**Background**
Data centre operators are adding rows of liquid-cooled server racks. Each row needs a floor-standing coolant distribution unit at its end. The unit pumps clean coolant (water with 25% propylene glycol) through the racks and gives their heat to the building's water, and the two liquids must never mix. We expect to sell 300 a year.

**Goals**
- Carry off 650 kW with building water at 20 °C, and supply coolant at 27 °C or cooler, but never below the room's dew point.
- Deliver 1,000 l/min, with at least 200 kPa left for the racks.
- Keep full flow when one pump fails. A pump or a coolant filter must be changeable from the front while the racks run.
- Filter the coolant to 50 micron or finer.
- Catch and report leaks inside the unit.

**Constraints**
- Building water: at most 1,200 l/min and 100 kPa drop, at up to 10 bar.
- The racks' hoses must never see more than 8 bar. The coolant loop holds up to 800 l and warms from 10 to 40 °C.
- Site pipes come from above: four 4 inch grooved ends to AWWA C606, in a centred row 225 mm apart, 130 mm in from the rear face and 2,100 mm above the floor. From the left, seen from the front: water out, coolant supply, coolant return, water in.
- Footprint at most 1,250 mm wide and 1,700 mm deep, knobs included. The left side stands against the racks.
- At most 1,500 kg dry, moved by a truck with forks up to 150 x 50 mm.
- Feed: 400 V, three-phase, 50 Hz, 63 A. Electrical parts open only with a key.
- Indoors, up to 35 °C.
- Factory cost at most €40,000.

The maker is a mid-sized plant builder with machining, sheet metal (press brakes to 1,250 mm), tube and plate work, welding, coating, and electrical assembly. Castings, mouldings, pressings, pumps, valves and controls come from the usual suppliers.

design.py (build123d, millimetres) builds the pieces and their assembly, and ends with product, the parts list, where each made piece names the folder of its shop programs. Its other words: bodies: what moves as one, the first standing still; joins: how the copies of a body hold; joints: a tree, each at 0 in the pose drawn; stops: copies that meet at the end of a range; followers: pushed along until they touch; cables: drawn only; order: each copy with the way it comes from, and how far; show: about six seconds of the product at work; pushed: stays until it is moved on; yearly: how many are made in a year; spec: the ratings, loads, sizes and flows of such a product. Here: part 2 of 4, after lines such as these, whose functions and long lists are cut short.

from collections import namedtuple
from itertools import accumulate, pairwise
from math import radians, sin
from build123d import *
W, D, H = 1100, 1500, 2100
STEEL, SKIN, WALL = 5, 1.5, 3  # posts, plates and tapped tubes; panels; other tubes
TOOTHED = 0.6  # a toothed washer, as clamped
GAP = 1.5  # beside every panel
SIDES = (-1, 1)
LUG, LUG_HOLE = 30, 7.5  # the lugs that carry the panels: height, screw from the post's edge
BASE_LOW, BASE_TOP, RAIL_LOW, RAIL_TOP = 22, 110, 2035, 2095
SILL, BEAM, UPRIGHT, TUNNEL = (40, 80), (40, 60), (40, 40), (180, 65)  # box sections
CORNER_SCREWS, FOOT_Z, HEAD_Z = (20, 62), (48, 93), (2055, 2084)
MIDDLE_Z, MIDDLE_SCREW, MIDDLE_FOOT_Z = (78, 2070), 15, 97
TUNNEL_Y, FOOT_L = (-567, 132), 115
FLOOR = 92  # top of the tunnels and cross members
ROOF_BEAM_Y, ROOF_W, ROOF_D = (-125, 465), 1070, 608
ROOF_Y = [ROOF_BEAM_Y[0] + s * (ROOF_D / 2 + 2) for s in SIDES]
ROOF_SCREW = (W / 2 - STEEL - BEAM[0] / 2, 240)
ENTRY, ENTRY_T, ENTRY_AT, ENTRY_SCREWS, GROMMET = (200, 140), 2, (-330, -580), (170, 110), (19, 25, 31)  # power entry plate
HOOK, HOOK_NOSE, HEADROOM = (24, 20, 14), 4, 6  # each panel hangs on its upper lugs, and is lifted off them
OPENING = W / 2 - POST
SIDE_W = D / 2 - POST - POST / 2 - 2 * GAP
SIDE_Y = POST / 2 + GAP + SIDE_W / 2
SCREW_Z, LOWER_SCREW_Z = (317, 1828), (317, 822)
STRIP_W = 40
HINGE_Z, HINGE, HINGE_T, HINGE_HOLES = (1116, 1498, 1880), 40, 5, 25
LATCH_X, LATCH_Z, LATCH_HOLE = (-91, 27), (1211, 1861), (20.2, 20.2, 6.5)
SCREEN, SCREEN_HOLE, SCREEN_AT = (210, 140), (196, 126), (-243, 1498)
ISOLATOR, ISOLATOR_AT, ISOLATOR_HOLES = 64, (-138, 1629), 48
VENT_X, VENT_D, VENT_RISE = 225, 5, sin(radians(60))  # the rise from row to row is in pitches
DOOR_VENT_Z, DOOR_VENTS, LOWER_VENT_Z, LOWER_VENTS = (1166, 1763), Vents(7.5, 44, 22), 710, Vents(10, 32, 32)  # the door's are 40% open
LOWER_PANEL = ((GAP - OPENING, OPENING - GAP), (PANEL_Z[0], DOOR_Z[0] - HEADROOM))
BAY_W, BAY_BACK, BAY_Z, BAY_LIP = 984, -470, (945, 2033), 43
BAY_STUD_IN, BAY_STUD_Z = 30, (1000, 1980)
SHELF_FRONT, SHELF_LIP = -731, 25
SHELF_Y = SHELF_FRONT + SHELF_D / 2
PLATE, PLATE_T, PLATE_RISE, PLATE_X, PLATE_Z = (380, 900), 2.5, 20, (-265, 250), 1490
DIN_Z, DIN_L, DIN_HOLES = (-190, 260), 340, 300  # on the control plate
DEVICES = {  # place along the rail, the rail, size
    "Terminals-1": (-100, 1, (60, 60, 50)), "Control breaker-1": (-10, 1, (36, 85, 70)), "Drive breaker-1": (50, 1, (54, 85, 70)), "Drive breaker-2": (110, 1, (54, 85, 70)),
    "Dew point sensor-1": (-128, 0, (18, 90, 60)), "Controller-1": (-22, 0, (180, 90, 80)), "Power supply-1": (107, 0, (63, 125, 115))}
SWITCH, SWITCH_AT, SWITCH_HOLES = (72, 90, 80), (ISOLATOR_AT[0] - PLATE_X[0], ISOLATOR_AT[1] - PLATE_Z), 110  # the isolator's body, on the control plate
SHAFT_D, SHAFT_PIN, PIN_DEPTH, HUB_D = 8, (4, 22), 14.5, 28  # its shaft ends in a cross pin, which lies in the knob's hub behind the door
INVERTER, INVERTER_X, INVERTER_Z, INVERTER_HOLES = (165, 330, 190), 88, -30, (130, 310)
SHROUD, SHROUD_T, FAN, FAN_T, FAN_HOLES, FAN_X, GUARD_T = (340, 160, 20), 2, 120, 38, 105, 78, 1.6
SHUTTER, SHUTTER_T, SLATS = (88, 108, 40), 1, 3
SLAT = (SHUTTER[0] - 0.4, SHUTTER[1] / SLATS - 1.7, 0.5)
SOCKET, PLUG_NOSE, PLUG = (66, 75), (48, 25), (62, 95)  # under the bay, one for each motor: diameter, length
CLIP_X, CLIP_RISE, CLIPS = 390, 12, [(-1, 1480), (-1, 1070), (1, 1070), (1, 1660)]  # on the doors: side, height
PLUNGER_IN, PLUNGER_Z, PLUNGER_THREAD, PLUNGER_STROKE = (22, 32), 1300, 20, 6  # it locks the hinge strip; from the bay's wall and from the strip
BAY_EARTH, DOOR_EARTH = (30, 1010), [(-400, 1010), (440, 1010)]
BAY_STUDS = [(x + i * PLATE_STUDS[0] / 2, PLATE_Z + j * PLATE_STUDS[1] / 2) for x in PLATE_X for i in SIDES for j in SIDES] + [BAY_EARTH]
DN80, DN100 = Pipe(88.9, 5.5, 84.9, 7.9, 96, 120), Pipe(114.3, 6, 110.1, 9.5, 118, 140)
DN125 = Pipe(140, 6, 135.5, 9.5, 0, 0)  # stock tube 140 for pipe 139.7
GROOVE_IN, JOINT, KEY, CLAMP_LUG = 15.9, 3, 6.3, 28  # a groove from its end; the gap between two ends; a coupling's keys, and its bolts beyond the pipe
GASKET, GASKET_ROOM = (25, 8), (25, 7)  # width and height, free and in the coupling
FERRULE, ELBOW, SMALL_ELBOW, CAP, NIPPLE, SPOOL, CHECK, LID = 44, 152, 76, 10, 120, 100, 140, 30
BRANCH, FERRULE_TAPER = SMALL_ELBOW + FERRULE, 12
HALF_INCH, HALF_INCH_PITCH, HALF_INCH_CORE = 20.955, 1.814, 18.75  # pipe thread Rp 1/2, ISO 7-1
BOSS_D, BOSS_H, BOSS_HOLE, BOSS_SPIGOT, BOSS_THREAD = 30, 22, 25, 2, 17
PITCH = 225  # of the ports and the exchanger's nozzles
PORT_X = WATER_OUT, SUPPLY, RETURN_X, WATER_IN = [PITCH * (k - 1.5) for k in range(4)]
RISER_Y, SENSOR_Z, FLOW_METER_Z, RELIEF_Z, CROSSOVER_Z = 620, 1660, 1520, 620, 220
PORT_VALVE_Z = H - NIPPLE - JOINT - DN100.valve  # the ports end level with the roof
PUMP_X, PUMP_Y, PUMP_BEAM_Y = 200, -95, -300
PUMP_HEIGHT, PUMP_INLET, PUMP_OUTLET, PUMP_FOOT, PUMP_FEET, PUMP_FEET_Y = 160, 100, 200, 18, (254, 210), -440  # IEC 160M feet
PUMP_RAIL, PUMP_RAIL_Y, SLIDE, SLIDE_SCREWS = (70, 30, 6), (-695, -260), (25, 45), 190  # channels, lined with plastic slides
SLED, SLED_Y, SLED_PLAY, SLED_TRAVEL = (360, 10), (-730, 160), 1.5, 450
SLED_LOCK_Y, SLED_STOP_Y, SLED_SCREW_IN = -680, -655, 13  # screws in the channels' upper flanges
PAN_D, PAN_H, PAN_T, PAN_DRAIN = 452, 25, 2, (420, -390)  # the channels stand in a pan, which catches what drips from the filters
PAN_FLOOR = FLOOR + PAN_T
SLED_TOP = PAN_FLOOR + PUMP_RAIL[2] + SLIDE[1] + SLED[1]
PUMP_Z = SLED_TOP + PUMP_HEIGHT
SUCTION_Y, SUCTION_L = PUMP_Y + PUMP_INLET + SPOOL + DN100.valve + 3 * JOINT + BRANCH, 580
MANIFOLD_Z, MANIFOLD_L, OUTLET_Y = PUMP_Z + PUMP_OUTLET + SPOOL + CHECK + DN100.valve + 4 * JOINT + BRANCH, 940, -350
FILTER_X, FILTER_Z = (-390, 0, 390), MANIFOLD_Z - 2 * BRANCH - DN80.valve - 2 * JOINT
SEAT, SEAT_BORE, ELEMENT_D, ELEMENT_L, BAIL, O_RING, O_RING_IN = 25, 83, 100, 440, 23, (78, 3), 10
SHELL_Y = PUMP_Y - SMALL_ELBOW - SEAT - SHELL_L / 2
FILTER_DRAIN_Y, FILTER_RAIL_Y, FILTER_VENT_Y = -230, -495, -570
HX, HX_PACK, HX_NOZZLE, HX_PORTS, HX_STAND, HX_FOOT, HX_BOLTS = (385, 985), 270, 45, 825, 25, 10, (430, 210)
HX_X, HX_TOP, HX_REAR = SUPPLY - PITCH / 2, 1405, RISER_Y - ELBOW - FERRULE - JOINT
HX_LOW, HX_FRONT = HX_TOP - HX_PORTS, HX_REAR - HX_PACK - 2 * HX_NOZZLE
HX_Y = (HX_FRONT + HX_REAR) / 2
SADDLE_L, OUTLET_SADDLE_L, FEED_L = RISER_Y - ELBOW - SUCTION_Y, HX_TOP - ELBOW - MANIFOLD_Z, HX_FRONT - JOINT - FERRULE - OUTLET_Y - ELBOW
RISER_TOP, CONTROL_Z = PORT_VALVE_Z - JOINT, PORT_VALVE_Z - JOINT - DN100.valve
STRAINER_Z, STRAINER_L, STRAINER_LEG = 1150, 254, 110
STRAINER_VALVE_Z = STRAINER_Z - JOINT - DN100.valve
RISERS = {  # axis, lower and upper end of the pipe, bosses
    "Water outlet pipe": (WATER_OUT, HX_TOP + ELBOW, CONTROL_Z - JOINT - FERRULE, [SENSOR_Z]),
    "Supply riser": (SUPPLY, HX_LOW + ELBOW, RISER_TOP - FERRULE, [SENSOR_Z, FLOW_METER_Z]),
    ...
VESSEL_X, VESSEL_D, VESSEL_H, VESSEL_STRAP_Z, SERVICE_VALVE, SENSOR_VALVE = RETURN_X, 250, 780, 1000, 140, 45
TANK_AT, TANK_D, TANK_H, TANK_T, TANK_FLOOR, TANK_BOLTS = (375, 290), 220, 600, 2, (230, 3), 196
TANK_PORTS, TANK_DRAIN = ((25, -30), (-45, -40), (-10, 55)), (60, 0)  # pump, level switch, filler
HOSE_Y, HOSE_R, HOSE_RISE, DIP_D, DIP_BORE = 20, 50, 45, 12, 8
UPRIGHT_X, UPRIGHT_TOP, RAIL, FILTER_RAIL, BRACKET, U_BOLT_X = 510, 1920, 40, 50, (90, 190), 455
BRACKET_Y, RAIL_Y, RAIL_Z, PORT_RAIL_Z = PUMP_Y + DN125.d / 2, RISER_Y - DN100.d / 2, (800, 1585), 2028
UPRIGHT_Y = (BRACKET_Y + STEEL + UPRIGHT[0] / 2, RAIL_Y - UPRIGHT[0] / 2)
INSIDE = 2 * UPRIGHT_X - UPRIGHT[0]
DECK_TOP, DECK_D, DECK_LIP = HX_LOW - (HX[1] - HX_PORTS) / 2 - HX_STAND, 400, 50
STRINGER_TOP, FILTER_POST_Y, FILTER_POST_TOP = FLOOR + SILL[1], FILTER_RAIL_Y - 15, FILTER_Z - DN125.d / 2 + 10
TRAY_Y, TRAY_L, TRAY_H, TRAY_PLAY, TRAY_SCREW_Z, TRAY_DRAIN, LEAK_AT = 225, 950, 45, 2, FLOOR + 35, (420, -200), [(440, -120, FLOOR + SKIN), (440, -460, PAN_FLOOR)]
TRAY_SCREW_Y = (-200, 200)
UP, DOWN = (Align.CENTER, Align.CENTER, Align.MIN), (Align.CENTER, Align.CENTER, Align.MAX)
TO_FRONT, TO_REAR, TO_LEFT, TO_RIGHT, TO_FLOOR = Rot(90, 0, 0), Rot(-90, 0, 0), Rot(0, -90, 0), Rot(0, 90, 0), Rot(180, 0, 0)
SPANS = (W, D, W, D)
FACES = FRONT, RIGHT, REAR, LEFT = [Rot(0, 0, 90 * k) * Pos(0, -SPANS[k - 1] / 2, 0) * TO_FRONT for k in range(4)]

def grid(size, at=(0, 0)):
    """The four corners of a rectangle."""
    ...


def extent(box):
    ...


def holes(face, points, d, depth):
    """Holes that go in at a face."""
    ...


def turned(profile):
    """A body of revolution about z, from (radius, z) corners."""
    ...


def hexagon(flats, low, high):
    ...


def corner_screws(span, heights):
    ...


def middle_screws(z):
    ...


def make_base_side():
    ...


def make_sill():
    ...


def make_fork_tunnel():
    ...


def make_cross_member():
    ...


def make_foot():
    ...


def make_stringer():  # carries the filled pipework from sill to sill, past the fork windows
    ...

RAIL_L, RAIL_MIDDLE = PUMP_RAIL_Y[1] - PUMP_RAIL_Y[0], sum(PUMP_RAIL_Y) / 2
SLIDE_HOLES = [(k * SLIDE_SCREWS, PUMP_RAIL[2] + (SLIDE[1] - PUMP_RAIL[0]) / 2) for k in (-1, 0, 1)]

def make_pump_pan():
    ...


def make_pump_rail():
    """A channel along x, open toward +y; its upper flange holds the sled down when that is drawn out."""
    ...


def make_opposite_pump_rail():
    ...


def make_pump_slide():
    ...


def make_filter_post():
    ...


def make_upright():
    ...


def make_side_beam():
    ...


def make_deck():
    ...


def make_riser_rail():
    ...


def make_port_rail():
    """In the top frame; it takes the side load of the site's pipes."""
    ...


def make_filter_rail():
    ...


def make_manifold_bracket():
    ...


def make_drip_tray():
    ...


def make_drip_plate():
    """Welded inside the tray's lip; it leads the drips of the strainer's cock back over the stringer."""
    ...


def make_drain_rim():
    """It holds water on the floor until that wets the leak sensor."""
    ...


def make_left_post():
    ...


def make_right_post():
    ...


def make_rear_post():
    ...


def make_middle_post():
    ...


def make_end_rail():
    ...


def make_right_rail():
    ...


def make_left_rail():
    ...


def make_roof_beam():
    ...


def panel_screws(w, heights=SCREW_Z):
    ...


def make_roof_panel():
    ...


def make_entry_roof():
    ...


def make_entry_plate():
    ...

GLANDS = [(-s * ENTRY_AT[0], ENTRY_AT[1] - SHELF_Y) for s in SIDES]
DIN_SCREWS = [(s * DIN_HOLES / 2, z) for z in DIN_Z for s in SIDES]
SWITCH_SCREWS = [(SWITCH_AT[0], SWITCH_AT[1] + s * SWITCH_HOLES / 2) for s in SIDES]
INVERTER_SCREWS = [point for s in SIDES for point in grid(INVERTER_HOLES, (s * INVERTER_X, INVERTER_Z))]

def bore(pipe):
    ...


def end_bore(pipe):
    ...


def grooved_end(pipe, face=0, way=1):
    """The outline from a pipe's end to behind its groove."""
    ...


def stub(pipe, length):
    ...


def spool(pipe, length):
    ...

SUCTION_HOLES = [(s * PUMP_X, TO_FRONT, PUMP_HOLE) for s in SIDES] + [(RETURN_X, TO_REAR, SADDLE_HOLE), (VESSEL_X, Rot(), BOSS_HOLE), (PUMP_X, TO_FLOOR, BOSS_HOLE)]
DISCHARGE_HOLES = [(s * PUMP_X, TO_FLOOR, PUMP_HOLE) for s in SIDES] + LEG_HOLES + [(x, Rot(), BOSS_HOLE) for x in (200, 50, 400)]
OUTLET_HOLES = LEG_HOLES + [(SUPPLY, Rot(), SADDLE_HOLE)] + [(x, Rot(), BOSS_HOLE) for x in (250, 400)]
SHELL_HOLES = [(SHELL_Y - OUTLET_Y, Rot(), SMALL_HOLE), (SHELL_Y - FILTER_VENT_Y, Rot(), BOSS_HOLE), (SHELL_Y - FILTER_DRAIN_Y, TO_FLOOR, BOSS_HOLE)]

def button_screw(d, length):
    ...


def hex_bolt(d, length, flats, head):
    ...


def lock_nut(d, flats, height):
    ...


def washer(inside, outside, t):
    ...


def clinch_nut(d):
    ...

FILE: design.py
# Bought: electrical units
def make_screen():
    with BuildPart() as screen:
        Box(*SCREEN, 4, align=UP)
        with Locations((0, 0, 4)):
            Box(SCREEN[0] - 12, SCREEN[1] - 30, 0.5, align=DOWN, mode=Mode.SUBTRACT)
        Box(SCREEN_HOLE[0] - 1, SCREEN_HOLE[1] - 1, 40, align=DOWN)
    return screen.part

def make_screen_clamp():
    with BuildPart() as frame:
        Box(*SCREEN, 10, align=DOWN)
        Box(SCREEN_HOLE[0] - 1, SCREEN_HOLE[1] - 1, 10, align=DOWN, mode=Mode.SUBTRACT)
    return frame.part


def make_isolator_plate():
    with BuildPart() as plate:
        with BuildSketch():
            RectangleRounded(ISOLATOR, ISOLATOR, 3)
        extrude(amount=6)
        with GridLocations(ISOLATOR_HOLES, ISOLATOR_HOLES, 2, 2):
            Cylinder(2, 10, align=DOWN)  # its screws, under the cover
        Cylinder(HUB_D / 2 + 0.05, 12, mode=Mode.SUBTRACT)
    return plate.part


def make_isolator_catch():
    """Behind the door. The shaft's cross pin passes its keyhole only when the switch is off, and else holds the door shut."""
    room, deep = PIN_DEPTH + SHAFT_PIN[0] - SKIN, 25
    with BuildPart() as catch:
        Box(58, 58, deep, align=DOWN)
        holes(Pos(), grid((ISOLATOR_HOLES, ISOLATOR_HOLES)), 4, 12)
        holes(Pos(), [(0, 0)], HUB_D + 2, room)
        add(turned([(0, 0), (6, 0), (6, -room - 3), (11, -deep), (0, -deep)]), mode=Mode.SUBTRACT)  # funnel
        Box(HUB_D, SHAFT_PIN[0] + 2, deep, align=DOWN, mode=Mode.SUBTRACT)
    return catch.part


def make_isolator_body():
    with BuildPart() as body:
        Box(*SWITCH, align=UP)
        Box(SWITCH[0], SWITCH_HOLES + 14, 2.5, align=UP)
        holes(Pos(0, 0, 2.5), [(0, s * SWITCH_HOLES / 2) for s in SIDES], 5.5, 2.5)
        holes(Pos(0, 0, SWITCH[2]), [(0, 0)], SHAFT_D + 0.1, SWITCH[2] - 10)
    return body.part


def make_isolator_shaft():
    """Its origin lies on the door's face; its depth is set in the switch."""
    foot = SWITCH[2] - 35 + PLATE_RISE + SKIN - D / 2 - BAY_BACK
    with BuildPart() as shaft:
        add(turned([(0, foot), (SHAFT_D / 2, foot), (SHAFT_D / 2, -10), (2, -8), (0, -8)]))
        with Locations(Pos(0, 0, -PIN_DEPTH) * TO_RIGHT):
            Cylinder(SHAFT_PIN[0] / 2, SHAFT_PIN[1])
    return shaft.part


def make_isolator_knob():
    with BuildPart() as knob:
        with Locations((0, 0, 6.1)):
            Cylinder(22, 10, align=UP)
            Cylinder(HUB_D / 2, 24, align=DOWN)
        with Locations((0, 0, -6)):
            Cylinder(SHAFT_D / 2 + 1.5, 12, align=DOWN, mode=Mode.SUBTRACT)
        with Locations((0, 0, SHAFT_PIN[0] - PIN_DEPTH)):
            Box(HUB_D, SHAFT_PIN[0] + 0.2, 12, align=DOWN, mode=Mode.SUBTRACT)
        with BuildSketch(Plane.XY.offset(6.1)):
            with Locations((6, 0)):
                SlotOverall(54, 9)
        extrude(amount=18)
        fillet(knob.edges().group_by(Axis.Z)[-1], 2)
    return knob.part


def make_fan_frame():
    with BuildPart() as frame:
        with BuildSketch():
            RectangleRounded(FAN, FAN, 6)
            Circle(FAN / 2 - 2, mode=Mode.SUBTRACT)
        extrude(amount=FAN_T)
        Cylinder(27, 4, align=UP)
        with PolarLocations(0, 2, angular_range=180):
            Box(FAN - 2, 4, 4, align=UP)
        holes(Pos(0, 0, FAN_T), grid((FAN_HOLES, FAN_HOLES)), 4.3, FAN_T)
    return frame.part


def make_fan_rotor():
    with BuildPart() as rotor:
        with Locations([Rot(0, 0, 72 * k) * Pos(38, 0, 18) * Rot(40, 0, 0) for k in range(5)]):
            Box(32, 42, 1.5)
        with Locations((0, 0, 4.1)):
            Cylinder(27, FAN_T - 10, align=UP)
            Cylinder(FAN / 2 - 3.5, FAN_T - 10, align=UP, mode=Mode.INTERSECT)
    return rotor.part


def make_fan_guard():
    with BuildPart() as guard:
        with BuildSketch():
            for r in range(FAN // 2 - 1, 10, -8):
                Circle(r)
                Circle(r - GUARD_T, mode=Mode.SUBTRACT)
            Circle(12)
            for turn in (45, -45):
                SlotCenterToCenter(FAN_HOLES / sin(radians(45)), 8, rotation=turn)
        extrude(amount=GUARD_T)
        holes(Pos(0, 0, GUARD_T), grid((FAN_HOLES, FAN_HOLES)), 4.5, GUARD_T)
    return guard.part


def make_shutter_frame():
    w, h, deep = SHUTTER
    with BuildPart() as frame:
        with BuildSketch():
            RectangleRounded(FAN, FAN, 6)
        extrude(amount=SHUTTER_T)
        Box(w + 2 * SHUTTER_T, h + 2 * SHUTTER_T, deep, align=UP)
        Box(w, h, deep, align=UP, mode=Mode.SUBTRACT)
        holes(Pos(0, 0, SHUTTER_T), grid((FAN_HOLES, FAN_HOLES)), 4.5, SHUTTER_T)
        with Locations([place * Pos(0, SLAT[1] - 1, SLAT[2] / 2) for place in SLAT_PIVOTS]):
            Box(w, 3, SHUTTER_T, align=UP)  # the flaps' seats
        with Locations([place * TO_RIGHT for place in SLAT_PIVOTS]):
            Cylinder(1.1, w + 2 * SHUTTER_T, mode=Mode.SUBTRACT)
    return frame.part


SLAT_PIVOTS = [Pos(0, SHUTTER[1] * (k / SLATS - 0.5) + 1.5, SHUTTER[2] - 3) for k in range(SLATS)]


def make_shutter_flap():
    """A running fan draws it open; its weight shuts it on its seat, so that no air comes back through a stopped fan."""
    with BuildPart() as flap:
        Box(*SLAT, align=(Align.CENTER, Align.MIN, Align.CENTER))
        with Locations(TO_RIGHT):
            Cylinder(1, SHUTTER[0] + 2 * SHUTTER_T)
    return flap.part


def make_air_filter():
    """The frame; its mat isn't drawn"""
    with BuildPart() as frame:
        with BuildSketch():
            RectangleRounded(SHROUD[0] + 10, SHROUD[1], 4)
            Rectangle(SHROUD[0] - 6, SHROUD[1] - 16, mode=Mode.SUBTRACT)
        extrude(amount=8)
    return frame.part


def make_cable_clip():
    """Its loop lies along x."""
    with BuildPart() as clip:
        Box(28, 28, 4, align=UP)
        with Locations(Pos(0, 0, CLIP_RISE) * TO_RIGHT):
            Cylinder(9, 8)
            Cylinder(7.2, 8, mode=Mode.SUBTRACT)
    return clip.part


def make_inverter():
    w, h, deep = INVERTER
    with BuildPart() as drive:
        Box(w, h, 2.5, align=UP)
        Box(w, h - 50, deep, align=UP)
        with GridLocations(12, 0, 12, 1):
            with Locations((0, 0, 8)):
                Box(9, h - 50, 50, align=UP, mode=Mode.SUBTRACT)  # heat sink
        with Locations((0, 60, deep)):
            Box(70, 100, 6, align=UP)  # keypad
        holes(Pos(0, 0, 2.5), grid(INVERTER_HOLES), 5.5, 2.5)
    return drive.part


def make_din_rail():  # IEC 60715, 35 x 7.5
    with BuildPart() as rail:
        with BuildSketch(Plane.YZ):
            Polygon((0, 0), (13.5, 0), (13.5, 6.5), (17.5, 6.5), (17.5, 7.5), (12.5, 7.5), (12.5, 1), (0, 1), align=None)
            mirror(about=Plane.YZ)
        extrude(amount=DIN_L / 2, both=True)
        holes(Pos(0, 0, 1), [(s * DIN_HOLES / 2, 0) for s in SIDES], 5.5, 1)
    return rail.part


def din_device(w, h, deep):
    """A housing that clips over the rail's lips."""
    with BuildPart() as device:
        with Locations((0, 0, 3)):
            Box(w, h, 0.7 * deep, align=UP)
            Box(w, 45, deep, align=UP)
        with BuildSketch(Plane.YZ):
            Polygon((0, 0), (20, 0), (16.9, 6.5), (17.5, 6.5), (17.5, 7.5), (0, 7.5), align=None)
            mirror(about=Plane.YZ)
        extrude(amount=w, both=True, mode=Mode.SUBTRACT)
    return device.part


def make_gland():
    with BuildPart() as gland:
        add(hexagon(36, 0, 7.4))
        add(turned([(0, -8), (16, -8), (16, 12), (18, 12), (18, 26), (14, 31), (0, 31)]))
        Cylinder(10, 70, mode=Mode.SUBTRACT)
    return gland.part

def make_motor_socket():
    """It frees one pump while the other runs. Its contacts, latch and padlocked shutter aren't drawn"""
    r, long = SOCKET[0] / 2, SOCKET[1]
    with BuildPart() as socket:
        add(hexagon(46, 0, 10))
        add(turned([(0, -8), (16, -8), (16, 10), (r, 10), (r, long), (0, long)]))
        holes(Pos(0, 0, long), [(0, 0)], PLUG_NOSE[0] + 0.4, PLUG_NOSE[1] + 1)
    return socket.part


def make_motor_plug():
    """On the motor's lead, which goes out with the pump."""
    nose, r = PLUG_NOSE[0] / 2, PLUG[0] / 2
    return turned([(0, -PLUG_NOSE[1]), (nose - 1, -PLUG_NOSE[1]), (nose, 2 - PLUG_NOSE[1]), (nose, 0), (r, 0), (r, 45), (18, 75), (18, PLUG[1]), (0, PLUG[1])])


def make_grommet():
    inside, hole, rim = (d / 2 for d in GROMMET)
    return turned([(inside, 2), (rim, 2), (rim, 0), (hole, 0), (hole, -ENTRY_T), (rim, -ENTRY_T), (rim, -ENTRY_T - 2), (inside, -ENTRY_T - 2)])


# Bought: hydraulic units
def elbow(pipe, radius):
    """Its ends lie on +x and +z, one radius from the corner."""
    with BuildPart() as bend:
        with BuildSketch(Plane.XY.offset(radius)):
            Circle(pipe.d / 2)
            Circle(bore(pipe), mode=Mode.SUBTRACT)
        revolve(axis=Axis((radius, 0, radius), (0, -1, 0)), revolution_arc=90)
    return bend.part


def both_ways(half):
    return turned(half + [(r, -z) for r, z in half[::-1]])

def gasket(pipe):
    """A ring of C section, drawn free; its lips are stretched over both ends."""
    back = pipe.d / 2 + GASKET_ROOM[1] + 0.3
    return both_ways([(back - 3.5, 5), (back - GASKET[1], 5), (back - GASKET[1], GASKET[0] / 2), (back, GASKET[0] / 2)])


def clamp_half(pipe):
    """Its keys bear on the flanks of both grooves; its bolt is drawn in one with it, and the nut with the other half's lug"""
    r, room, lug = pipe.d / 2, GASKET_ROOM[0] / 2, pipe.d / 2 + CLAMP_LUG
    near, far = JOINT / 2 + GROOVE_IN, JOINT / 2 + GROOVE_IN + KEY
    with BuildPart() as clamp:
        add(both_ways([(r + GASKET_ROOM[1], room), (r + 0.5, room), (r + 0.5, near), (pipe.groove / 2, near), (pipe.groove / 2, far), (r + 7, far), (r + 14, room)]))
        with GridLocations(0, 2 * lug - 4, 1, 2):
            Box(32, 30, 22)
        split(bisect_by=Plane.YZ.offset(1))
        holes(Pos(16, -lug) * TO_RIGHT, [(0, 0)], 10, 16)
        add(Pos(16, lug) * TO_RIGHT * hex_bolt(10, 32, 16, 6.4))
    return clamp.part


def tappings(places, depth):
    """Rp 1/2 ports in a bought unit, each with its passage."""
    for place in places:
        holes(place, [(0, 0)], HALF_INCH, 16)
        holes(place, [(0, 0)], 14, depth)


def valve_body(pipe, neck=0, length=None):
    """Grooved ends on z = 0 and at its length; the stem points to -y."""
    length = length or pipe.valve
    with BuildPart() as body:
        add(spool(pipe, length))
        add(Pos(0, 0, length / 2 - 16) * washer(pipe.d - pipe.wall, pipe.d + 44, 32))
        if neck:
            with Locations(Pos(0, -pipe.d / 2, length / 2) * TO_FRONT):
                Cylinder(15, neck, align=UP)
            with Locations(Pos(0, pipe.d / 2 + 8, length / 2) * TO_FRONT):
                Cylinder(6.05, pipe.d + 8 + neck, align=UP, mode=Mode.SUBTRACT)
    return body.part


CHECK_TAP = Pos(0, -DN100.d / 2 - 22, CHECK / 2) * TO_FRONT


def make_check_valve():
    """Its drain lies downstream of its plates; these and their spring aren't drawn"""
    with BuildPart() as valve:
        add(valve_body(DN100, length=CHECK))
        tappings([CHECK_TAP], 40)
    return valve.part


def valve_disc(pipe, neck, lever):
    """Drawn open; the lever points along the pipe."""
    with BuildPart() as disc:
        with Locations((0, 0, pipe.valve / 2)):
            Sphere(end_bore(pipe) - 0.05)
            Box(14, pipe.d, pipe.d, mode=Mode.INTERSECT)
        with Locations(Pos(0, pipe.d / 2 + 7.9, pipe.valve / 2) * TO_FRONT):
            Cylinder(6, pipe.d + 8 + neck, align=UP)
        with BuildSketch(Plane.XZ.offset(pipe.d / 2 + neck + 0.1)):
            with Locations((0, (pipe.valve + lever) / 2 - 12)):
                SlotOverall(lever + 24, 24, rotation=90)
        extrude(amount=8)
    return disc.part


VALVE_NECK, ACTUATOR_NECK = 50, 170


def make_control_valve():
    """Its characterised port is drawn as a plain bore"""
    with BuildPart() as valve:
        add(valve_body(DN100, ACTUATOR_NECK))
        with Locations(Pos(0, -DN100.d / 2 - ACTUATOR_NECK, DN100.valve / 2) * TO_REAR):
            Box(130, 90, 100, align=UP)  # actuator
            Cylinder(6.05, 100, align=UP, mode=Mode.SUBTRACT)
    return valve.part


PUMP_TAPS = [Pos(100, 0, -103) * TO_RIGHT, Pos(DN100.d / 2 + 14, 0, 150) * TO_RIGHT]  # drain and vent
TERMINAL_BOX, TERMINAL_BOX_Y, LEAD_AT = (150, 150, 90), -240, (45, 170)  # the lead enters its front, beside the lifting eye


def make_pump():
    """Close-coupled end-suction pump; the impeller's axis is y, the outlet points up. Impeller and shaft seal aren't drawn"""
    feet = PUMP_FEET_Y - PUMP_Y
    with BuildPart() as pump:
        add(TO_FRONT * turned([(0, -45), (110, -45), (130, -25), (130, 25), (110, 45), (70, 45), (70, 120), (140, 120), (140, 140), (118, 140),
                               (118, 480), (136, 480), (136, 580), (110, 610), (0, 610)]))
        with Locations([Pos(0, -310, 0) * Rot(0, 15 * k, 0) for k in range(12)]):
            Box(4, 340, 270)  # motor fins
        with Locations((0, TERMINAL_BOX_Y, 110)):
            Box(*TERMINAL_BOX, align=UP)
        with Locations(Pos(0, -335, 155) * TO_FRONT):
            Torus(21, 6)  # lifting eye
        with Locations((0, feet, -PUMP_HEIGHT)):
            Box(PUMP_FEET[0] + 50, PUMP_FEET[1] + 50, PUMP_FOOT, align=UP)
            Box(160, PUMP_FEET[1] + 50, 70, align=UP)
        holes(Pos(0, feet, PUMP_FOOT - PUMP_HEIGHT), grid(PUMP_FEET), 14.5, PUMP_FOOT)
        add(Pos(0, PUMP_INLET, 0) * TO_FRONT * stub(DN100, PUMP_INLET - 40))
        add(Pos(0, 0, PUMP_OUTLET) * TO_FLOOR * stub(DN100, PUMP_OUTLET))
        with Locations(PUMP_TAPS):
            Cylinder(16, 60, align=DOWN)
        with Locations(TO_REAR):
            Cylinder(110, 60, mode=Mode.SUBTRACT)
            Cylinder(end_bore(DN100), PUMP_INLET, align=UP, mode=Mode.SUBTRACT)
        Cylinder(end_bore(DN100), PUMP_OUTLET, align=UP, mode=Mode.SUBTRACT)
        tappings(PUMP_TAPS, 90)
    return pump.part


HX_TAPS = [Pos(s * PITCH / 2, -HX_PACK / 2, -s * (HX_PORTS / 2 + 48)) * TO_FRONT for s in SIDES]  # the water's vent, the coolant's drain


def make_exchanger():
    """Brazed plate pack; each side's channels are drawn as one room"""
    reach, low, top = HX_REAR - HX_Y, DECK_TOP - HX_LOW - HX_PORTS / 2, HX_PORTS / 2
    with BuildPart() as exchanger:
        with BuildSketch(Plane.XZ):
            RectangleRounded(*HX, 60)
        extrude(amount=HX_PACK / 2, both=True)
        with Locations((0, 0, low)):
            Box(HX_BOLTS[0] + 40, HX_BOLTS[1] + 40, HX_FOOT, align=UP)
            Box(PITCH, HX_BOLTS[1], HX_STAND, align=UP)
        holes(Pos(0, 0, low + HX_FOOT), grid(HX_BOLTS), 11, HX_FOOT)
        with GridLocations(PITCH, 0, 2, 1):
            Box(120, HX_PACK - 30, HX_PORTS + 112, mode=Mode.SUBTRACT)
        for x, y, z, way in ((-1, 1, top, TO_FRONT), (-1, 1, -top, TO_FRONT), (1, 1, -top, TO_FRONT), (1, -1, top, TO_REAR)):
            with Locations(Pos(x * PITCH / 2, y * reach, z) * way):
                add(stub(DN100, HX_NOZZLE))
                Cylinder(end_bore(DN100), HX_NOZZLE + 20, align=UP, mode=Mode.SUBTRACT)
        tappings(HX_TAPS, 20)
    return exchanger.part


def make_element():
    """The coolant enters by its spigot and leaves the dirt inside; the lid holds it by its bail. Its mesh isn't drawn"""
    r, spigot, root, guide = ELEMENT_D / 2, SEAT_BORE / 2 - 0.2, O_RING[0] / 2 + 0.1, end_bore(DN125) - 0.5
    groove = [(spigot, -O_RING_IN - 2), (root, -O_RING_IN - 2), (root, 2 - O_RING_IN), (spigot, 2 - O_RING_IN)]
    with BuildPart() as element:
        add(turned([(root - 2, -15), (spigot, -15), *groove, (spigot, 0), (r, 0), (r, ELEMENT_L - 4), (guide, ELEMENT_L - 4), (guide, ELEMENT_L),
                    (0, ELEMENT_L), (0, ELEMENT_L - 4), (r - 3, ELEMENT_L - 4), (r - 3, 6), (root - 2, 6)]))
        with Locations([Pos(0, 0, ELEMENT_L / 2) * Rot(0, 0, 60 * k) for k in range(3)]):
            Box(2 * ELEMENT_D, 36, ELEMENT_L - 40, mode=Mode.SUBTRACT)
        with Locations((0, 0, ELEMENT_L)):
            Box(90, 8, BAIL, align=UP)
            Box(84, 8, BAIL - 3, align=UP, mode=Mode.SUBTRACT)
    return element.part


def make_o_ring():
    return Torus(sum(O_RING) / 2, O_RING[1] / 2)


def make_filter_lid():
    return turned([(0, 0), *grooved_end(DN125), (DN125.d / 2, LID), (end_bore(DN125), LID), (end_bore(DN125) - 5, 12), (0, 12)])


STRAINER_MOUTH, STRAINER_BACK = Pos(STRAINER_LEG, 0, STRAINER_L / 2) * TO_RIGHT, STRAINER_LEG + 55
BLOW_DOWN = Pos(36, 0, LID) * Rot(0, 0, -90)


def make_strainer_body():
    """A tee; the basket lies across the run and is drawn out through the leg."""
    with BuildPart() as body:
        add(spool(DN100, STRAINER_L))
        with Locations(STRAINER_MOUTH * TO_FLOOR):
            add(stub(DN100, STRAINER_BACK))
        with Locations(STRAINER_MOUTH * Pos(0, 0, -STRAINER_BACK)):
            Cylinder(DN100.d / 2, DN100.wall, align=DOWN)
        holes(STRAINER_MOUTH, [(0, 0)], 2 * end_bore(DN100), STRAINER_BACK)
        holes(Pos(0, 0, STRAINER_L), [(0, 0)], 2 * end_bore(DN100), STRAINER_L)
    return body.part


def make_strainer_basket():
    """Open on top; the mesh over its lower window isn't drawn"""
    r = end_bore(DN100) - 0.2
    with BuildPart() as basket:
        add(turned([(0, -STRAINER_BACK), (r, -STRAINER_BACK), (r, JOINT), (r - 4, JOINT), (r - 4, 0), (r - 2, 0), (r - 2, 2 - STRAINER_BACK), (0, 2 - STRAINER_BACK)]))
        with Locations((0, 0, -STRAINER_LEG)):
            Box(DN100.d, 84, 96, mode=Mode.SUBTRACT)
    return basket.part


def make_strainer_lid():
    with BuildPart() as lid:
        add(turned([(0, 0), *grooved_end(DN100), (DN100.d / 2, LID), (0, LID)]))
        tappings([BLOW_DOWN], LID)
    return lid.part


def fitting(outline, probe=0):
    """A unit that screws into a boss by an R 1/2 thread and a hexagon."""
    with BuildPart() as unit:
        add(turned([(0, -13), (HALF_INCH / 2, -13), (HALF_INCH / 2, 0), (0, 0)]))
        add(hexagon(27, 0, 10))
        if outline:
            add(turned([(0, 10), *outline, (0, outline[-1][1])]))
        if probe:
            Cylinder(4, probe, align=DOWN)
    return unit.part


def make_sensor():
    return fitting([(11, 10), (11, 50), (6, 50), (6, 62)], SENSOR_VALVE + 45)


def make_drain_cock():
    with BuildPart() as cock:
        add(fitting([(14, 10), (14, 45), (11, 45), (11, 62)]))
        with Locations((0, 17, 28)):
            Box(8, 10, 30)
    return cock.part


def angle_fitting(cock):
    """Its hose tail points to +y; a cock is drawn shut."""
    with BuildPart() as unit:
        add(fitting([(14, 10), (14, 36)]))
        with Locations(Pos(0, 0, 24) * TO_REAR):
            Cylinder(8, 40, align=UP)
        holes(Pos(0, 40, 24) * TO_REAR, [(0, 0)], 12, 20 if cock else 40)
        if cock:
            with Locations((0, -17, 24)):
                Box(8, 10, 22)
        else:
            holes(Pos(0, 0, 31), [(0, 0)], 14, 44)
    return unit.part


def line_cock(length):
    """Between a boss and a unit that is changed with the loop running; drawn open."""
    with BuildPart() as valve:
        add(fitting([(13, 10), (13, length - 22), (17, length - 22), (17, length)]))
        tappings([Pos(0, 0, length)], length + 13)
    return valve.part


def make_relief_valve():
    """Its outlet, which is piped down to the tray, isn't drawn"""
    return fitting([(17, 10), (17, 45), (12, 50), (15, 55), (15, 75)])


def make_vessel():
    with BuildPart() as vessel:
        with Locations((0, 0, 20)):
            Cylinder(VESSEL_D / 2, VESSEL_H, align=UP)
        fillet(vessel.edges().filter_by(GeomType.CIRCLE), 70)
        add(fitting([(13, 10), (13, 22)]))
    return vessel.part


def make_refill_pump():
    with BuildPart() as pump:
        add(fitting([(28, 10), (28, 70), (22, 70), (22, 150)]))
        with Locations(Pos(0, -40, HOSE_RISE) * TO_REAR):
            Cylinder(15, 30, align=UP)
            Cylinder(HALF_INCH / 2, 15, align=UP, mode=Mode.SUBTRACT)
            Cylinder(DIP_BORE / 2, 44, align=UP, mode=Mode.SUBTRACT)
        Cylinder(DIP_BORE / 2, HOSE_RISE, align=UP, mode=Mode.SUBTRACT)
        Cylinder(DIP_D / 2, 13, align=DOWN, mode=Mode.SUBTRACT)
    return pump.part


def make_suction_tube():
    return turned([(DIP_BORE / 2, 0), (DIP_D / 2, 0), (DIP_D / 2, -TANK_H), (DIP_BORE / 2, -TANK_H)])


TANK_TOP = DECK_TOP + TANK_FLOOR[1] + TANK_H + STEEL
HOSE_FROM = Vector(TANK_AT[0] + TANK_PORTS[0][0], TANK_AT[1] + TANK_PORTS[0][1] - 40, TANK_TOP + BOSS_H + HOSE_RISE)
HOSE_TO = Vector(SUCTION_L / 2 + CAP, SUCTION_Y, PUMP_Z)


def make_hose():
    x, y, z = HOSE_FROM - HOSE_TO
    run = HOSE_Y - SUCTION_Y
    with BuildPart() as hose:
        with BuildLine() as path:
            FilletPolyline((10, 0, 0), (x, 0, 0), (x, run, 0), (x, run, z), (x, y - 10, z), radius=HOSE_R)
        with BuildSketch(Plane.YZ.offset(10)):
            Circle(9)
            Circle(5, mode=Mode.SUBTRACT)
        sweep(path=path.wire())
        with Locations(TO_RIGHT, Pos(x, y, z) * TO_FRONT):
            add(fitting([]))
            Cylinder(5, 26, mode=Mode.SUBTRACT)
    return hose.part


# Places of the copies
def on(face, points, z=0):
    return [face * Pos(x, y, z) for x, y in points]


def behind(places, t):
    return [place * Pos(0, 0, -t) * TO_FLOOR for place in places]


def bonded(screws):
    """The first of the four screws of a panel or a post's end has a toothed washer, which earths it through its paint."""
    return [place * Pos(0, 0, TOOTHED * (n % 4 == 0)) for n, place in enumerate(screws)]


def elbow_at(corner, one, other):
    return Plane(corner, x_dir=one, z_dir=other).location


def stack(place, *lengths):
    """Grooved pieces that follow each other along z, and the one after them."""
    return [place * Pos(0, 0, z) for z in accumulate((length + JOINT for length in lengths), initial=0)]


def branches(at, openings):
    return [at * Pos(x, 0, 0) * way * Pos(0, 0, BRANCH) * TO_FLOOR for x, way, _ in openings]


def bosses(at, openings, pipe, *units):
    """The last openings of a manifold or shell."""
    return [(at * Pos(x, 0, 0) * way * Pos(0, 0, DN125.d / 2), pipe, unit) for (x, way, _), unit in zip(openings[-len(units):], units)]


def seats(*units):
    return [place * Pos(0, 0, BOSS_H) for unit in units for place, _, name in BOSSES if name == unit]


def couplings(places, *names):
    return [(place * Pos(0, 0, -JOINT / 2), *ends) for place, ends in zip(places, pairwise(names))]


X, Y, Z = Vector(1, 0, 0), Vector(0, 1, 0), Vector(0, 0, 1)
CORNERS = [Rot(0, 0, 90 * k) * Pos(-SPANS[k] / 2, -SPANS[k - 1] / 2) for k in range(4)]
TOP_RAILS = [Rot(0, 0, 90 * k) * Pos(0, STEEL + (BEAM[0] - SPANS[k - 1]) / 2, (RAIL_LOW + RAIL_TOP) / 2) for k in range(4)]
ROOFS = [Pos(0, y, RAIL_TOP + SKIN) for y in ROOF_Y]
ENTRY_PLATE = Pos(*ENTRY_AT, RAIL_TOP + SKIN + ENTRY_T)
TALL_PANELS = [(face * Pos(s * SIDE_Y, 0), SIDE_W) for face in (RIGHT, LEFT) for s in SIDES] + [(REAR, 2 * (OPENING - GAP))]
PANEL_SCREWS = [place for face, w in TALL_PANELS for place in on(face, panel_screws(w))] + on(FRONT, panel_screws(extent(LOWER_PANEL)[0], LOWER_SCREW_Z))
HOOKS = [place * Pos(s * SKIN / 2, (LUG + HOOK[0]) / 2, -SKIN) * Rot(0, 0, -90 * s) for place, s in zip(PANEL_SCREWS[1::2], 6 * SIDES)]
FRAME_SCREWS = [place for z in (FOOT_Z, HEAD_Z) for face, span in zip(FACES, SPANS) for place in on(face, corner_screws(span, z))]
POST_SCREWS = [place for face in (RIGHT, LEFT) for place in on(face, middle_screws(MIDDLE_FOOT_Z) + middle_screws(HEAD_Z[0]))]
ROOF_SCREWS = [place for roof in ROOFS for place in on(roof, grid((2 * ROOF_SCREW[0], 2 * ROOF_SCREW[1])))]
LUG_POSTS = [name for name in ("Right post-1", "Middle post-1", "Middle post-1", "Rear post-1", "Rear post-2", "Middle post-2", "Middle post-2", "Left post-1",
                               "Rear post-1", "Rear post-2", "Left post-1", "Right post-1") for _ in SCREW_Z]  # the post behind each panel screw
BAY_WALL = Pos(0, BAY_BACK - SKIN, 0) * TO_FRONT
CONTROL_PLATE, DRIVE_PLATE = on(BAY_WALL, [(x, PLATE_Z) for x in PLATE_X], PLATE_RISE)
SHELVES = [Pos(0, SHELF_Y, BAY_Z[1]), Pos(0, SHELF_Y, BAY_Z[0]) * Rot(0, 180, 0)]
SOCKETS = on(SHELVES[1], GLANDS[::-1])
PLUGS = [place * Pos(0, 0, SOCKET[1]) for place in SOCKETS]
MULLION_FACE = Pos(0, SHELF_FRONT + SKIN, sum(BAY_Z) / 2) * TO_FRONT
PLUNGER = Pos(SKIN - BAY_W / 2 + PLUNGER_IN[0], STEEL - D / 2 + PLUNGER_IN[1], PLUNGER_Z)
DEVICE_SCREWS = on(CONTROL_PLATE, DIN_SCREWS + SWITCH_SCREWS) + on(DRIVE_PLATE, INVERTER_SCREWS)
HANDLE = FRONT * Pos(*ISOLATOR_AT)
WELD_STUDS = [FRONT * Pos(s * (W / 2 - BAY_STUD_IN), z, -STEEL) * TO_FLOOR for s in SIDES for z in BAY_STUD_Z] + [FRONT * Pos(*at, -SKIN) * Rot(0, 180, 0) for at in DOOR_EARTH]
RINGS = [place * Pos(0, 0, 1) for place in WELD_STUDS[4:]] + [BAY_WALL * Pos(*BAY_EARTH)]
STUD_NUTS = [place * Pos(0, 0, SKIN) for place in WELD_STUDS[:4]] + [place * Pos(0, 0, 1) for place in RINGS] + on(BAY_WALL, BAY_STUDS[:8], PLATE_T)
HINGES = [*on(FRONT, [(x, z) for x in (-OPENING, STRIP_W - OPENING) for z in HINGE_Z]), *[FRONT * Pos(OPENING, z) * Rot(0, 0, 180) for z in HINGE_Z[::2]]]
LATCHES = [FRONT * Pos(x, z) * Rot(0, 0, turn) for x, turn in zip(LATCH_X, (0, 180)) for z in LATCH_Z]
SHROUD_FACE = FRONT * Pos(VENT_X, DOOR_VENT_Z[1], -SKIN - SHROUD[2]) * TO_FLOOR
FANS = on(SHROUD_FACE, [(s * FAN_X, 0) for s in SIDES])
SHUTTERS = [place * Pos(0, 0, FAN_T + GUARD_T) for place in FANS]

FLAPS = [place * pivot for place in SHUTTERS for pivot in SLAT_PIVOTS]
FRAME_CLIPS = [  # each with the piece that it sticks to
    (Pos(UPRIGHT_X, 250, UPRIGHT_TOP - 50 + BEAM[1] / 2) * Rot(0, 0, 90), "Side beam-4"),
    (Pos(UPRIGHT_X, FILTER_POST_Y + UPRIGHT[0] / 2, 400) * TO_REAR * Rot(0, 0, 90), "Filter post-2"),
    *[(Pos(GLANDS[1][0], BAY_BACK, z) * TO_REAR * Rot(0, 0, 90), "Bay-1") for z in (1750, 1400)]]
PUMPS = [Pos(s * PUMP_X, PUMP_Y, PUMP_Z) for s in SIDES]
PUMP_BOLTS = [place for s in SIDES for place in on(Pos(), grid(PUMP_FEET, (s * PUMP_X, PUMP_FEET_Y)), SLED_TOP)]

CHANNELS = [Pos(s * PUMP_X + k * (SLED[0] / 2 + SLED_PLAY + PUMP_RAIL[2]), RAIL_MIDDLE, PAN_FLOOR + PUMP_RAIL[0] / 2) * Rot(0, 0, 90 * k) for k in (1, -1) for s in SIDES]
SLIDES = [place * Pos(0, PUMP_RAIL[2] + SLIDE[0] / 2, SLIDE_HOLES[0][1]) for place in CHANNELS]
SLED_SCREW_X = [(place * Pos(0, SLED_SCREW_IN)).position.X for place in CHANNELS]
EXCHANGER, HX_BOLT_AT = Pos(HX_X, HX_Y, HX_LOW + HX_PORTS / 2), grid(HX_BOLTS, (HX_X, HX_Y))
TANK_FOOT, TANK_LID = Pos(*TANK_AT, DECK_TOP + TANK_FLOOR[1]), Pos(*TANK_AT, TANK_TOP)
SUCTION, DISCHARGE, OUTLET = Pos(0, SUCTION_Y, PUMP_Z), Pos(0, PUMP_Y, MANIFOLD_Z), Pos(0, OUTLET_Y, MANIFOLD_Z)
CAPS = [at * Pos(s * length / 2, 0, 0) * way for at, length in ((SUCTION, SUCTION_L), (DISCHARGE, MANIFOLD_L), (OUTLET, MANIFOLD_L))
        for s, way in zip(SIDES, (TO_LEFT, TO_RIGHT))]
SUCTION_LEGS = [stack(pump * TO_REAR * Pos(0, 0, PUMP_INLET + JOINT) * Rot(0, 0, 90 * s), SPOOL, DN100.valve) for s, pump in zip(SIDES, PUMPS)]
DISCHARGE_LEGS = [stack(pump * Pos(0, 0, PUMP_OUTLET + JOINT), SPOOL, CHECK, DN100.valve) for pump in PUMPS]
CHECK_VALVES = [leg[1] for leg in DISCHARGE_LEGS]
FILTER_SEATS = [Pos(x, PUMP_Y - SMALL_ELBOW, FILTER_Z) * TO_FRONT for x in FILTER_X]
SHELLS = [Pos(x, SHELL_Y, FILTER_Z) * Rot(0, 0, -90) for x in FILTER_X]
LIDS = [place * Pos(0, 0, SEAT + ELEMENT_L + BAIL) * Rot(0, 0, 90) for place in FILTER_SEATS]
INLET_LEGS = [stack(Pos(x, PUMP_Y, FILTER_Z + BRANCH + JOINT), DN80.valve) for x in FILTER_X]
OUTLET_LEGS = [stack(Pos(x, OUTLET_Y, FILTER_Z + BRANCH + JOINT) * Rot(0, 0, turn), DN80.valve) for x, turn in zip(FILTER_X, (90, 90, -90))]
FILTER_LEGS = [[low * Rot(0, 0, 90), high] for low, high in INLET_LEGS] + OUTLET_LEGS
# The levers of the filters' outlet valves and of the port valves point down; the latter face the rear opening
BRANCH_VALVES = [leg[0] for leg in INLET_LEGS] + [leg[0] * Pos(0, 0, DN80.valve) * Rot(0, 180, 0) for leg in OUTLET_LEGS]
PORT_LEGS = [stack(Pos(x, RISER_Y, PORT_VALVE_Z), DN100.valve) for x in PORT_X]
PORT_VALVES = [leg[0] * Pos(0, 0, DN100.valve) * TO_FLOOR for leg in PORT_LEGS]
CONTROL_VALVE, STRAINER = Pos(WATER_OUT, RISER_Y, CONTROL_Z), Pos(WATER_IN, RISER_Y, STRAINER_Z)
STRAINER_LID = STRAINER * STRAINER_MOUTH * Pos(0, 0, JOINT)
LINE_VALVES = [*[leg[-2] for leg in SUCTION_LEGS + DISCHARGE_LEGS], Pos(WATER_IN, RISER_Y, STRAINER_VALVE_Z) * Rot(0, 0, 180)]
PIPES = {name: Pos(x, RISER_Y, low) for name, (x, low, _, _) in RISERS.items()}
ELBOWS = [elbow_at((RETURN_X, RISER_Y, PUMP_Z), -Y, Z), elbow_at((SUPPLY, OUTLET_Y, HX_TOP), Y, -Z), elbow_at((SUPPLY, RISER_Y, HX_LOW), -Y, Z),
          elbow_at((WATER_OUT, RISER_Y, HX_TOP), -Y, Z), elbow_at((WATER_OUT, RISER_Y, HX_LOW), -Y, -Z),
          elbow_at((WATER_OUT, RISER_Y, CROSSOVER_Z), X, Z), elbow_at((WATER_IN, RISER_Y, CROSSOVER_Z), -X, Z)]
FERRULES = [  # each with the piece that it is welded to, and the one that it is coupled to
    (Pos(SUPPLY, HX_FRONT - JOINT, HX_TOP) * TO_FRONT, "Feed pipe-1", "Exchanger-1"),
    (Pos(SUPPLY, HX_REAR + JOINT, HX_LOW) * TO_REAR, "Elbow-3", "Exchanger-1"),
    (Pos(WATER_OUT, HX_REAR + JOINT, HX_TOP) * TO_REAR, "Elbow-4", "Exchanger-1"),
    (Pos(WATER_OUT, HX_REAR + JOINT, HX_LOW) * TO_REAR, "Elbow-5", "Exchanger-1"),
    (CONTROL_VALVE * Pos(0, 0, -JOINT) * TO_FLOOR, "Water outlet pipe-1", "Control valve-1"),
    (Pos(SUPPLY, RISER_Y, RISER_TOP) * TO_FLOOR, "Supply riser-1", "Port valve-2"),
    (Pos(RETURN_X, RISER_Y, RISER_TOP) * TO_FLOOR, "Return riser-1", "Port valve-3"),
    (Pos(WATER_IN, RISER_Y, RISER_TOP) * TO_FLOOR, "Water inlet pipe-1", "Port valve-4"),
    (STRAINER * Pos(0, 0, STRAINER_L + JOINT), "Water inlet pipe-1", "Strainer body-1"),
    (LINE_VALVES[4] * Pos(0, 0, -JOINT) * TO_FLOOR, "Strainer pipe-1", "Line valve-5")]
BOSSES = [  # each with the piece that it is welded to, and the unit that it takes
    *[(Pos(x, RAIL_Y, SENSOR_Z) * TO_FRONT, f"{name}-1", "Sensor") for x, name in zip(PORT_X, RISERS)],
    (Pos(SUPPLY, RAIL_Y, FLOW_METER_Z) * TO_FRONT, "Supply riser-1", "Flow meter"),
    (Pos(WATER_IN, RAIL_Y, RELIEF_Z) * TO_FRONT, "Strainer pipe-1", "Water relief valve"),
    (Pos(0, RISER_Y, CROSSOVER_Z - DN100.d / 2) * Rot(0, 180, 0), "Crossover-1", "Angle cock"),
    (Pos(SUPPLY, OUTLET_Y + ELBOW + FEED_L / 2, HX_TOP + DN100.d / 2), "Feed pipe-1", "Air vent"),
    *bosses(SUCTION, SUCTION_HOLES, "Suction manifold-1", "Service valve", "Drain cock"),
    *bosses(DISCHARGE, DISCHARGE_HOLES, "Discharge manifold-1", "Sensor", "Air vent", "Relief valve"),
    *bosses(OUTLET, OUTLET_HOLES, "Outlet manifold-1", "Sensor", "Quality probe"),
    *[row for n, shell in enumerate(SHELLS, 1) for row in bosses(shell, SHELL_HOLES, f"Filter shell-{n}", "Drain cock", "Drain cock")],
    *[(Pos(*at, FLOOR) * Rot(0, 180, 0), tray, "Drain elbow") for at, tray in ((TRAY_DRAIN, "Drip tray-1"), (PAN_DRAIN, "Pump pan-1"))],
    (TANK_FOOT * Pos(*TANK_DRAIN, -TANK_FLOOR[1]) * TO_FLOOR, "Tank floor-1", "Drain cock"),
    *[(place, "Tank lid-1", unit) for place, unit in zip(on(TANK_LID, TANK_PORTS), ("Refill pump", "Level switch", "Filler cap"))]]
SENSOR_VALVES = seats("Sensor", "Flow meter", "Quality probe")
INSTRUMENTS = [place * Pos(0, 0, SENSOR_VALVE) for place in SENSOR_VALVES]
DRAIN_COCKS = [*seats("Drain cock"), CAPS[0] * Pos(0, 0, CAP), *[place * tap for places, taps in ((PUMPS, PUMP_TAPS), (CHECK_VALVES, [CHECK_TAP]), ([EXCHANGER], HX_TAPS)) for place in places for tap in taps]]
RISER_BOLTS = [Pos(x, RISER_Y, z) * TO_REAR for z, xs in zip((*RAIL_Z, PORT_RAIL_Z), (PORT_X[1:], PORT_X, PORT_X)) for x in xs]
MANIFOLD_BOLTS = [*[DISCHARGE * Pos(s * U_BOLT_X, 0, 0) * TO_FRONT * Rot(0, 0, 90) for s in SIDES], *[Pos(x, FILTER_RAIL_Y, FILTER_Z) for x in FILTER_X]]
VESSEL_BOLT = Pos(VESSEL_X, SUCTION_Y, VESSEL_STRAP_Z) * TO_REAR
U_BOLTS = ((DN100.d, RISER_BOLTS), (DN125.d, MANIFOLD_BOLTS), (VESSEL_D, [VESSEL_BOLT]))

# Couplings: the place, and the two pieces that they join
SMALL_JOINTS = [row for n, (leg, foot) in enumerate(zip(FILTER_LEGS, [f"{name}-{k}" for name, first in (("Small ferrule", 1), ("Branch", 7)) for k in range(first, first + 3)]), 1)
                for row in couplings(leg, foot, f"Branch valve-{n}", f"Branch-{n}")]
MAIN_JOINTS = [
    *[row for n, (place, _, mate) in enumerate(FERRULES, 1) for row in couplings([place], mate, f"Ferrule-{n}")],
    *couplings(PORT_LEGS[0], "Control valve-1", "Port valve-1"),
    *[row for n, leg in enumerate(PORT_LEGS, 1) for row in couplings(leg[1:], f"Port valve-{n}", f"Port nipple-{n}")],
    *[row for n, leg in enumerate(SUCTION_LEGS, 1) for row in couplings(leg, f"Pump-{n}", f"Pump spool-{n}", f"Line valve-{n}", f"Pump branch-{n}")],
    *[row for n, leg in enumerate(DISCHARGE_LEGS, 3) for row in couplings(leg, f"Pump-{n - 2}", f"Pump spool-{n}", f"Check valve-{n - 2}", f"Line valve-{n}", f"Pump branch-{n}")],
    *couplings([STRAINER], "Line valve-5", "Strainer body-1"), *couplings([STRAINER_LID], "Strainer body-1", "Strainer lid-1")]
LID_JOINTS = [row for n, place in enumerate(LIDS, 1) for row in couplings([place], f"Filter mouth-{n}", f"Filter lid-{n}")]


def copies(piece, places):
    return [place * piece for place in places]


def device(name):
    x, rail, size = DEVICES[name]
    return CONTROL_PLATE * Pos(x, DIN_Z[rail]) * din_device(*size)


def halves(joints):
    return [row[0] * Rot(0, 0, turn) for turn in (0, 180) for row in joints]


def firsts(rows):
    return [row[0] for row in rows]


if __name__ == "__main__":
    m5x8, m5x10, m5x12 = (button_screw(5, length) for length in (8, 10, 12))
    m8x16, m5_nut, m10_nut = hex_bolt(8, 16, 13, 5.3), clinch_nut(5), lock_nut(10, 16, 8.4)
    assembly = Compound(children=[
        *copies(make_base_side(), [Pos(x, 0, 0) * Rot(0, 0, 90) * TO_FRONT for x in (2 * STEEL - W / 2, W / 2 - STEEL)]),  # Base side
        *copies(make_sill(), [Rot(0, 0, a) * Pos(0, STEEL + (SILL[0] - D) / 2, BASE_TOP - SILL[1] / 2) for a in (0, 180)]),  # Sill
        *copies(make_fork_tunnel(), [Pos(0, y, FLOOR - TUNNEL[1] / 2) for y in TUNNEL_Y]),  # Fork tunnel
        *copies(make_cross_member(), [Pos(0, y, FLOOR - BEAM[1] / 2) for y in (PUMP_BEAM_Y, *UPRIGHT_Y)]),  # Cross member
        *copies(make_foot(), on(Pos(), grid((W - 4 * STEEL - FOOT_L, D - 2 * STEEL - 3 * SILL[0])), SILL[1] / 2)),  # Foot
        Pos(0, RAIL_MIDDLE, FLOOR) * make_pump_pan(),  # Pump pan-1
        *copies(make_pump_rail(), CHANNELS[:2]),  # Pump rail
        *copies(make_opposite_pump_rail(), CHANNELS[2:]),  # Opposite pump rail
        *copies(make_pump_slide(), SLIDES),  # Pump slide
        *copies(button_screw(5, 30), [place * Pos(x, SLIDE[0] / 2) * TO_REAR for place in SLIDES for x, _ in SLIDE_HOLES]),  # Slide screw
        *copies(make_stringer(), [Pos(s * UPRIGHT_X, 0, (FLOOR + STRINGER_TOP) / 2) * Rot(0, 0, -90 * s) for s in SIDES]),  # Stringer
        *copies(make_upright(), [Plane((s * UPRIGHT_X, y, (STRINGER_TOP + UPRIGHT_TOP) / 2), x_dir=Z, z_dir=-s * X).location for s in SIDES for y in UPRIGHT_Y]),  # Upright
        *copies(make_filter_post(), [Pos(s * UPRIGHT_X, FILTER_POST_Y, (STRINGER_TOP + FILTER_POST_TOP) / 2) * TO_RIGHT for s in SIDES]),  # Filter post
        Pos(0, FILTER_RAIL_Y - FILTER_RAIL / 2 - 2, FILTER_Z - DN125.d / 2) * TO_REAR * make_filter_rail(),  # Filter rail-1
        *copies(make_side_beam(), [Pos(s * UPRIGHT_X, sum(UPRIGHT_Y) / 2, z) * Rot(0, 0, 90) for z in (DECK_TOP - 20, UPRIGHT_TOP - 50) for s in SIDES]),  # Side beam
        Pos(0, HX_Y, DECK_TOP) * make_deck(),  # Deck-1
        *copies(make_riser_rail(), [Pos(0, RAIL_Y, z + RAIL / 2 + 2) * TO_FLOOR for z in RAIL_Z]),  # Riser rail
        *copies(make_manifold_bracket(), [Pos(s * U_BOLT_X, BRACKET_Y + STEEL / 2, MANIFOLD_Z) * Rot(0, 0, 90 - 90 * s) * TO_FRONT for s in SIDES]),  # Manifold bracket
        Pos(TRAY_PLAY / 2, TRAY_Y, FLOOR) * make_drip_tray(),  # Drip tray-1
        Pos(INSIDE / 2 - 1.5 * SKIN, RISER_Y, STRINGER_TOP + 4) * TO_FRONT * make_drip_plate(),  # Drip plate-1
        *copies(make_drain_rim(), [Pos(*TRAY_DRAIN, FLOOR + SKIN), Pos(*PAN_DRAIN, PAN_FLOOR)]),  # Drain rim
        *copies(m5x8, [Pos(INSIDE / 2 - SKIN, y, TRAY_SCREW_Z) * TO_LEFT for y in TRAY_SCREW_Y]),  # Tray screw
        *copies(turned([(0, 0), (25, 0), (25, 15), (20, 20), (0, 20)]), [Pos(*at) for at in LEAK_AT]),  # Leak sensor
        CORNERS[0] * make_left_post(),  # Left post-1
        CORNERS[1] * make_right_post(),  # Right post-1
        *copies(make_rear_post(), CORNERS[2:]),  # Rear post
        *copies(make_middle_post(), [RIGHT, LEFT]),  # Middle post
        *copies(make_end_rail(), TOP_RAILS[::2]),  # End rail
        TOP_RAILS[1] * make_right_rail(),  # Right rail-1
        TOP_RAILS[3] * make_left_rail(),  # Left rail-1
        *copies(make_roof_beam(), [Pos(0, y, (RAIL_LOW + RAIL_TOP) / 2) for y in ROOF_BEAM_Y]),  # Roof beam
        Pos(0, RAIL_Y, PORT_RAIL_Z + RAIL / 2 + 2) * TO_FLOOR * make_port_rail(),  # Port rail-1
        *copies(m5x12, bonded(FRAME_SCREWS)),  # Corner screw
        *copies(m5x12, bonded(POST_SCREWS)),  # Post screw
        ROOFS[0] * make_entry_roof(),  # Entry roof-1
        ROOFS[1] * make_roof_panel(),  # Roof panel-1
        *copies(m5x8, bonded(ROOF_SCREWS)),  # Roof screw

        ENTRY_PLATE * make_entry_plate(),  # Entry plate-1
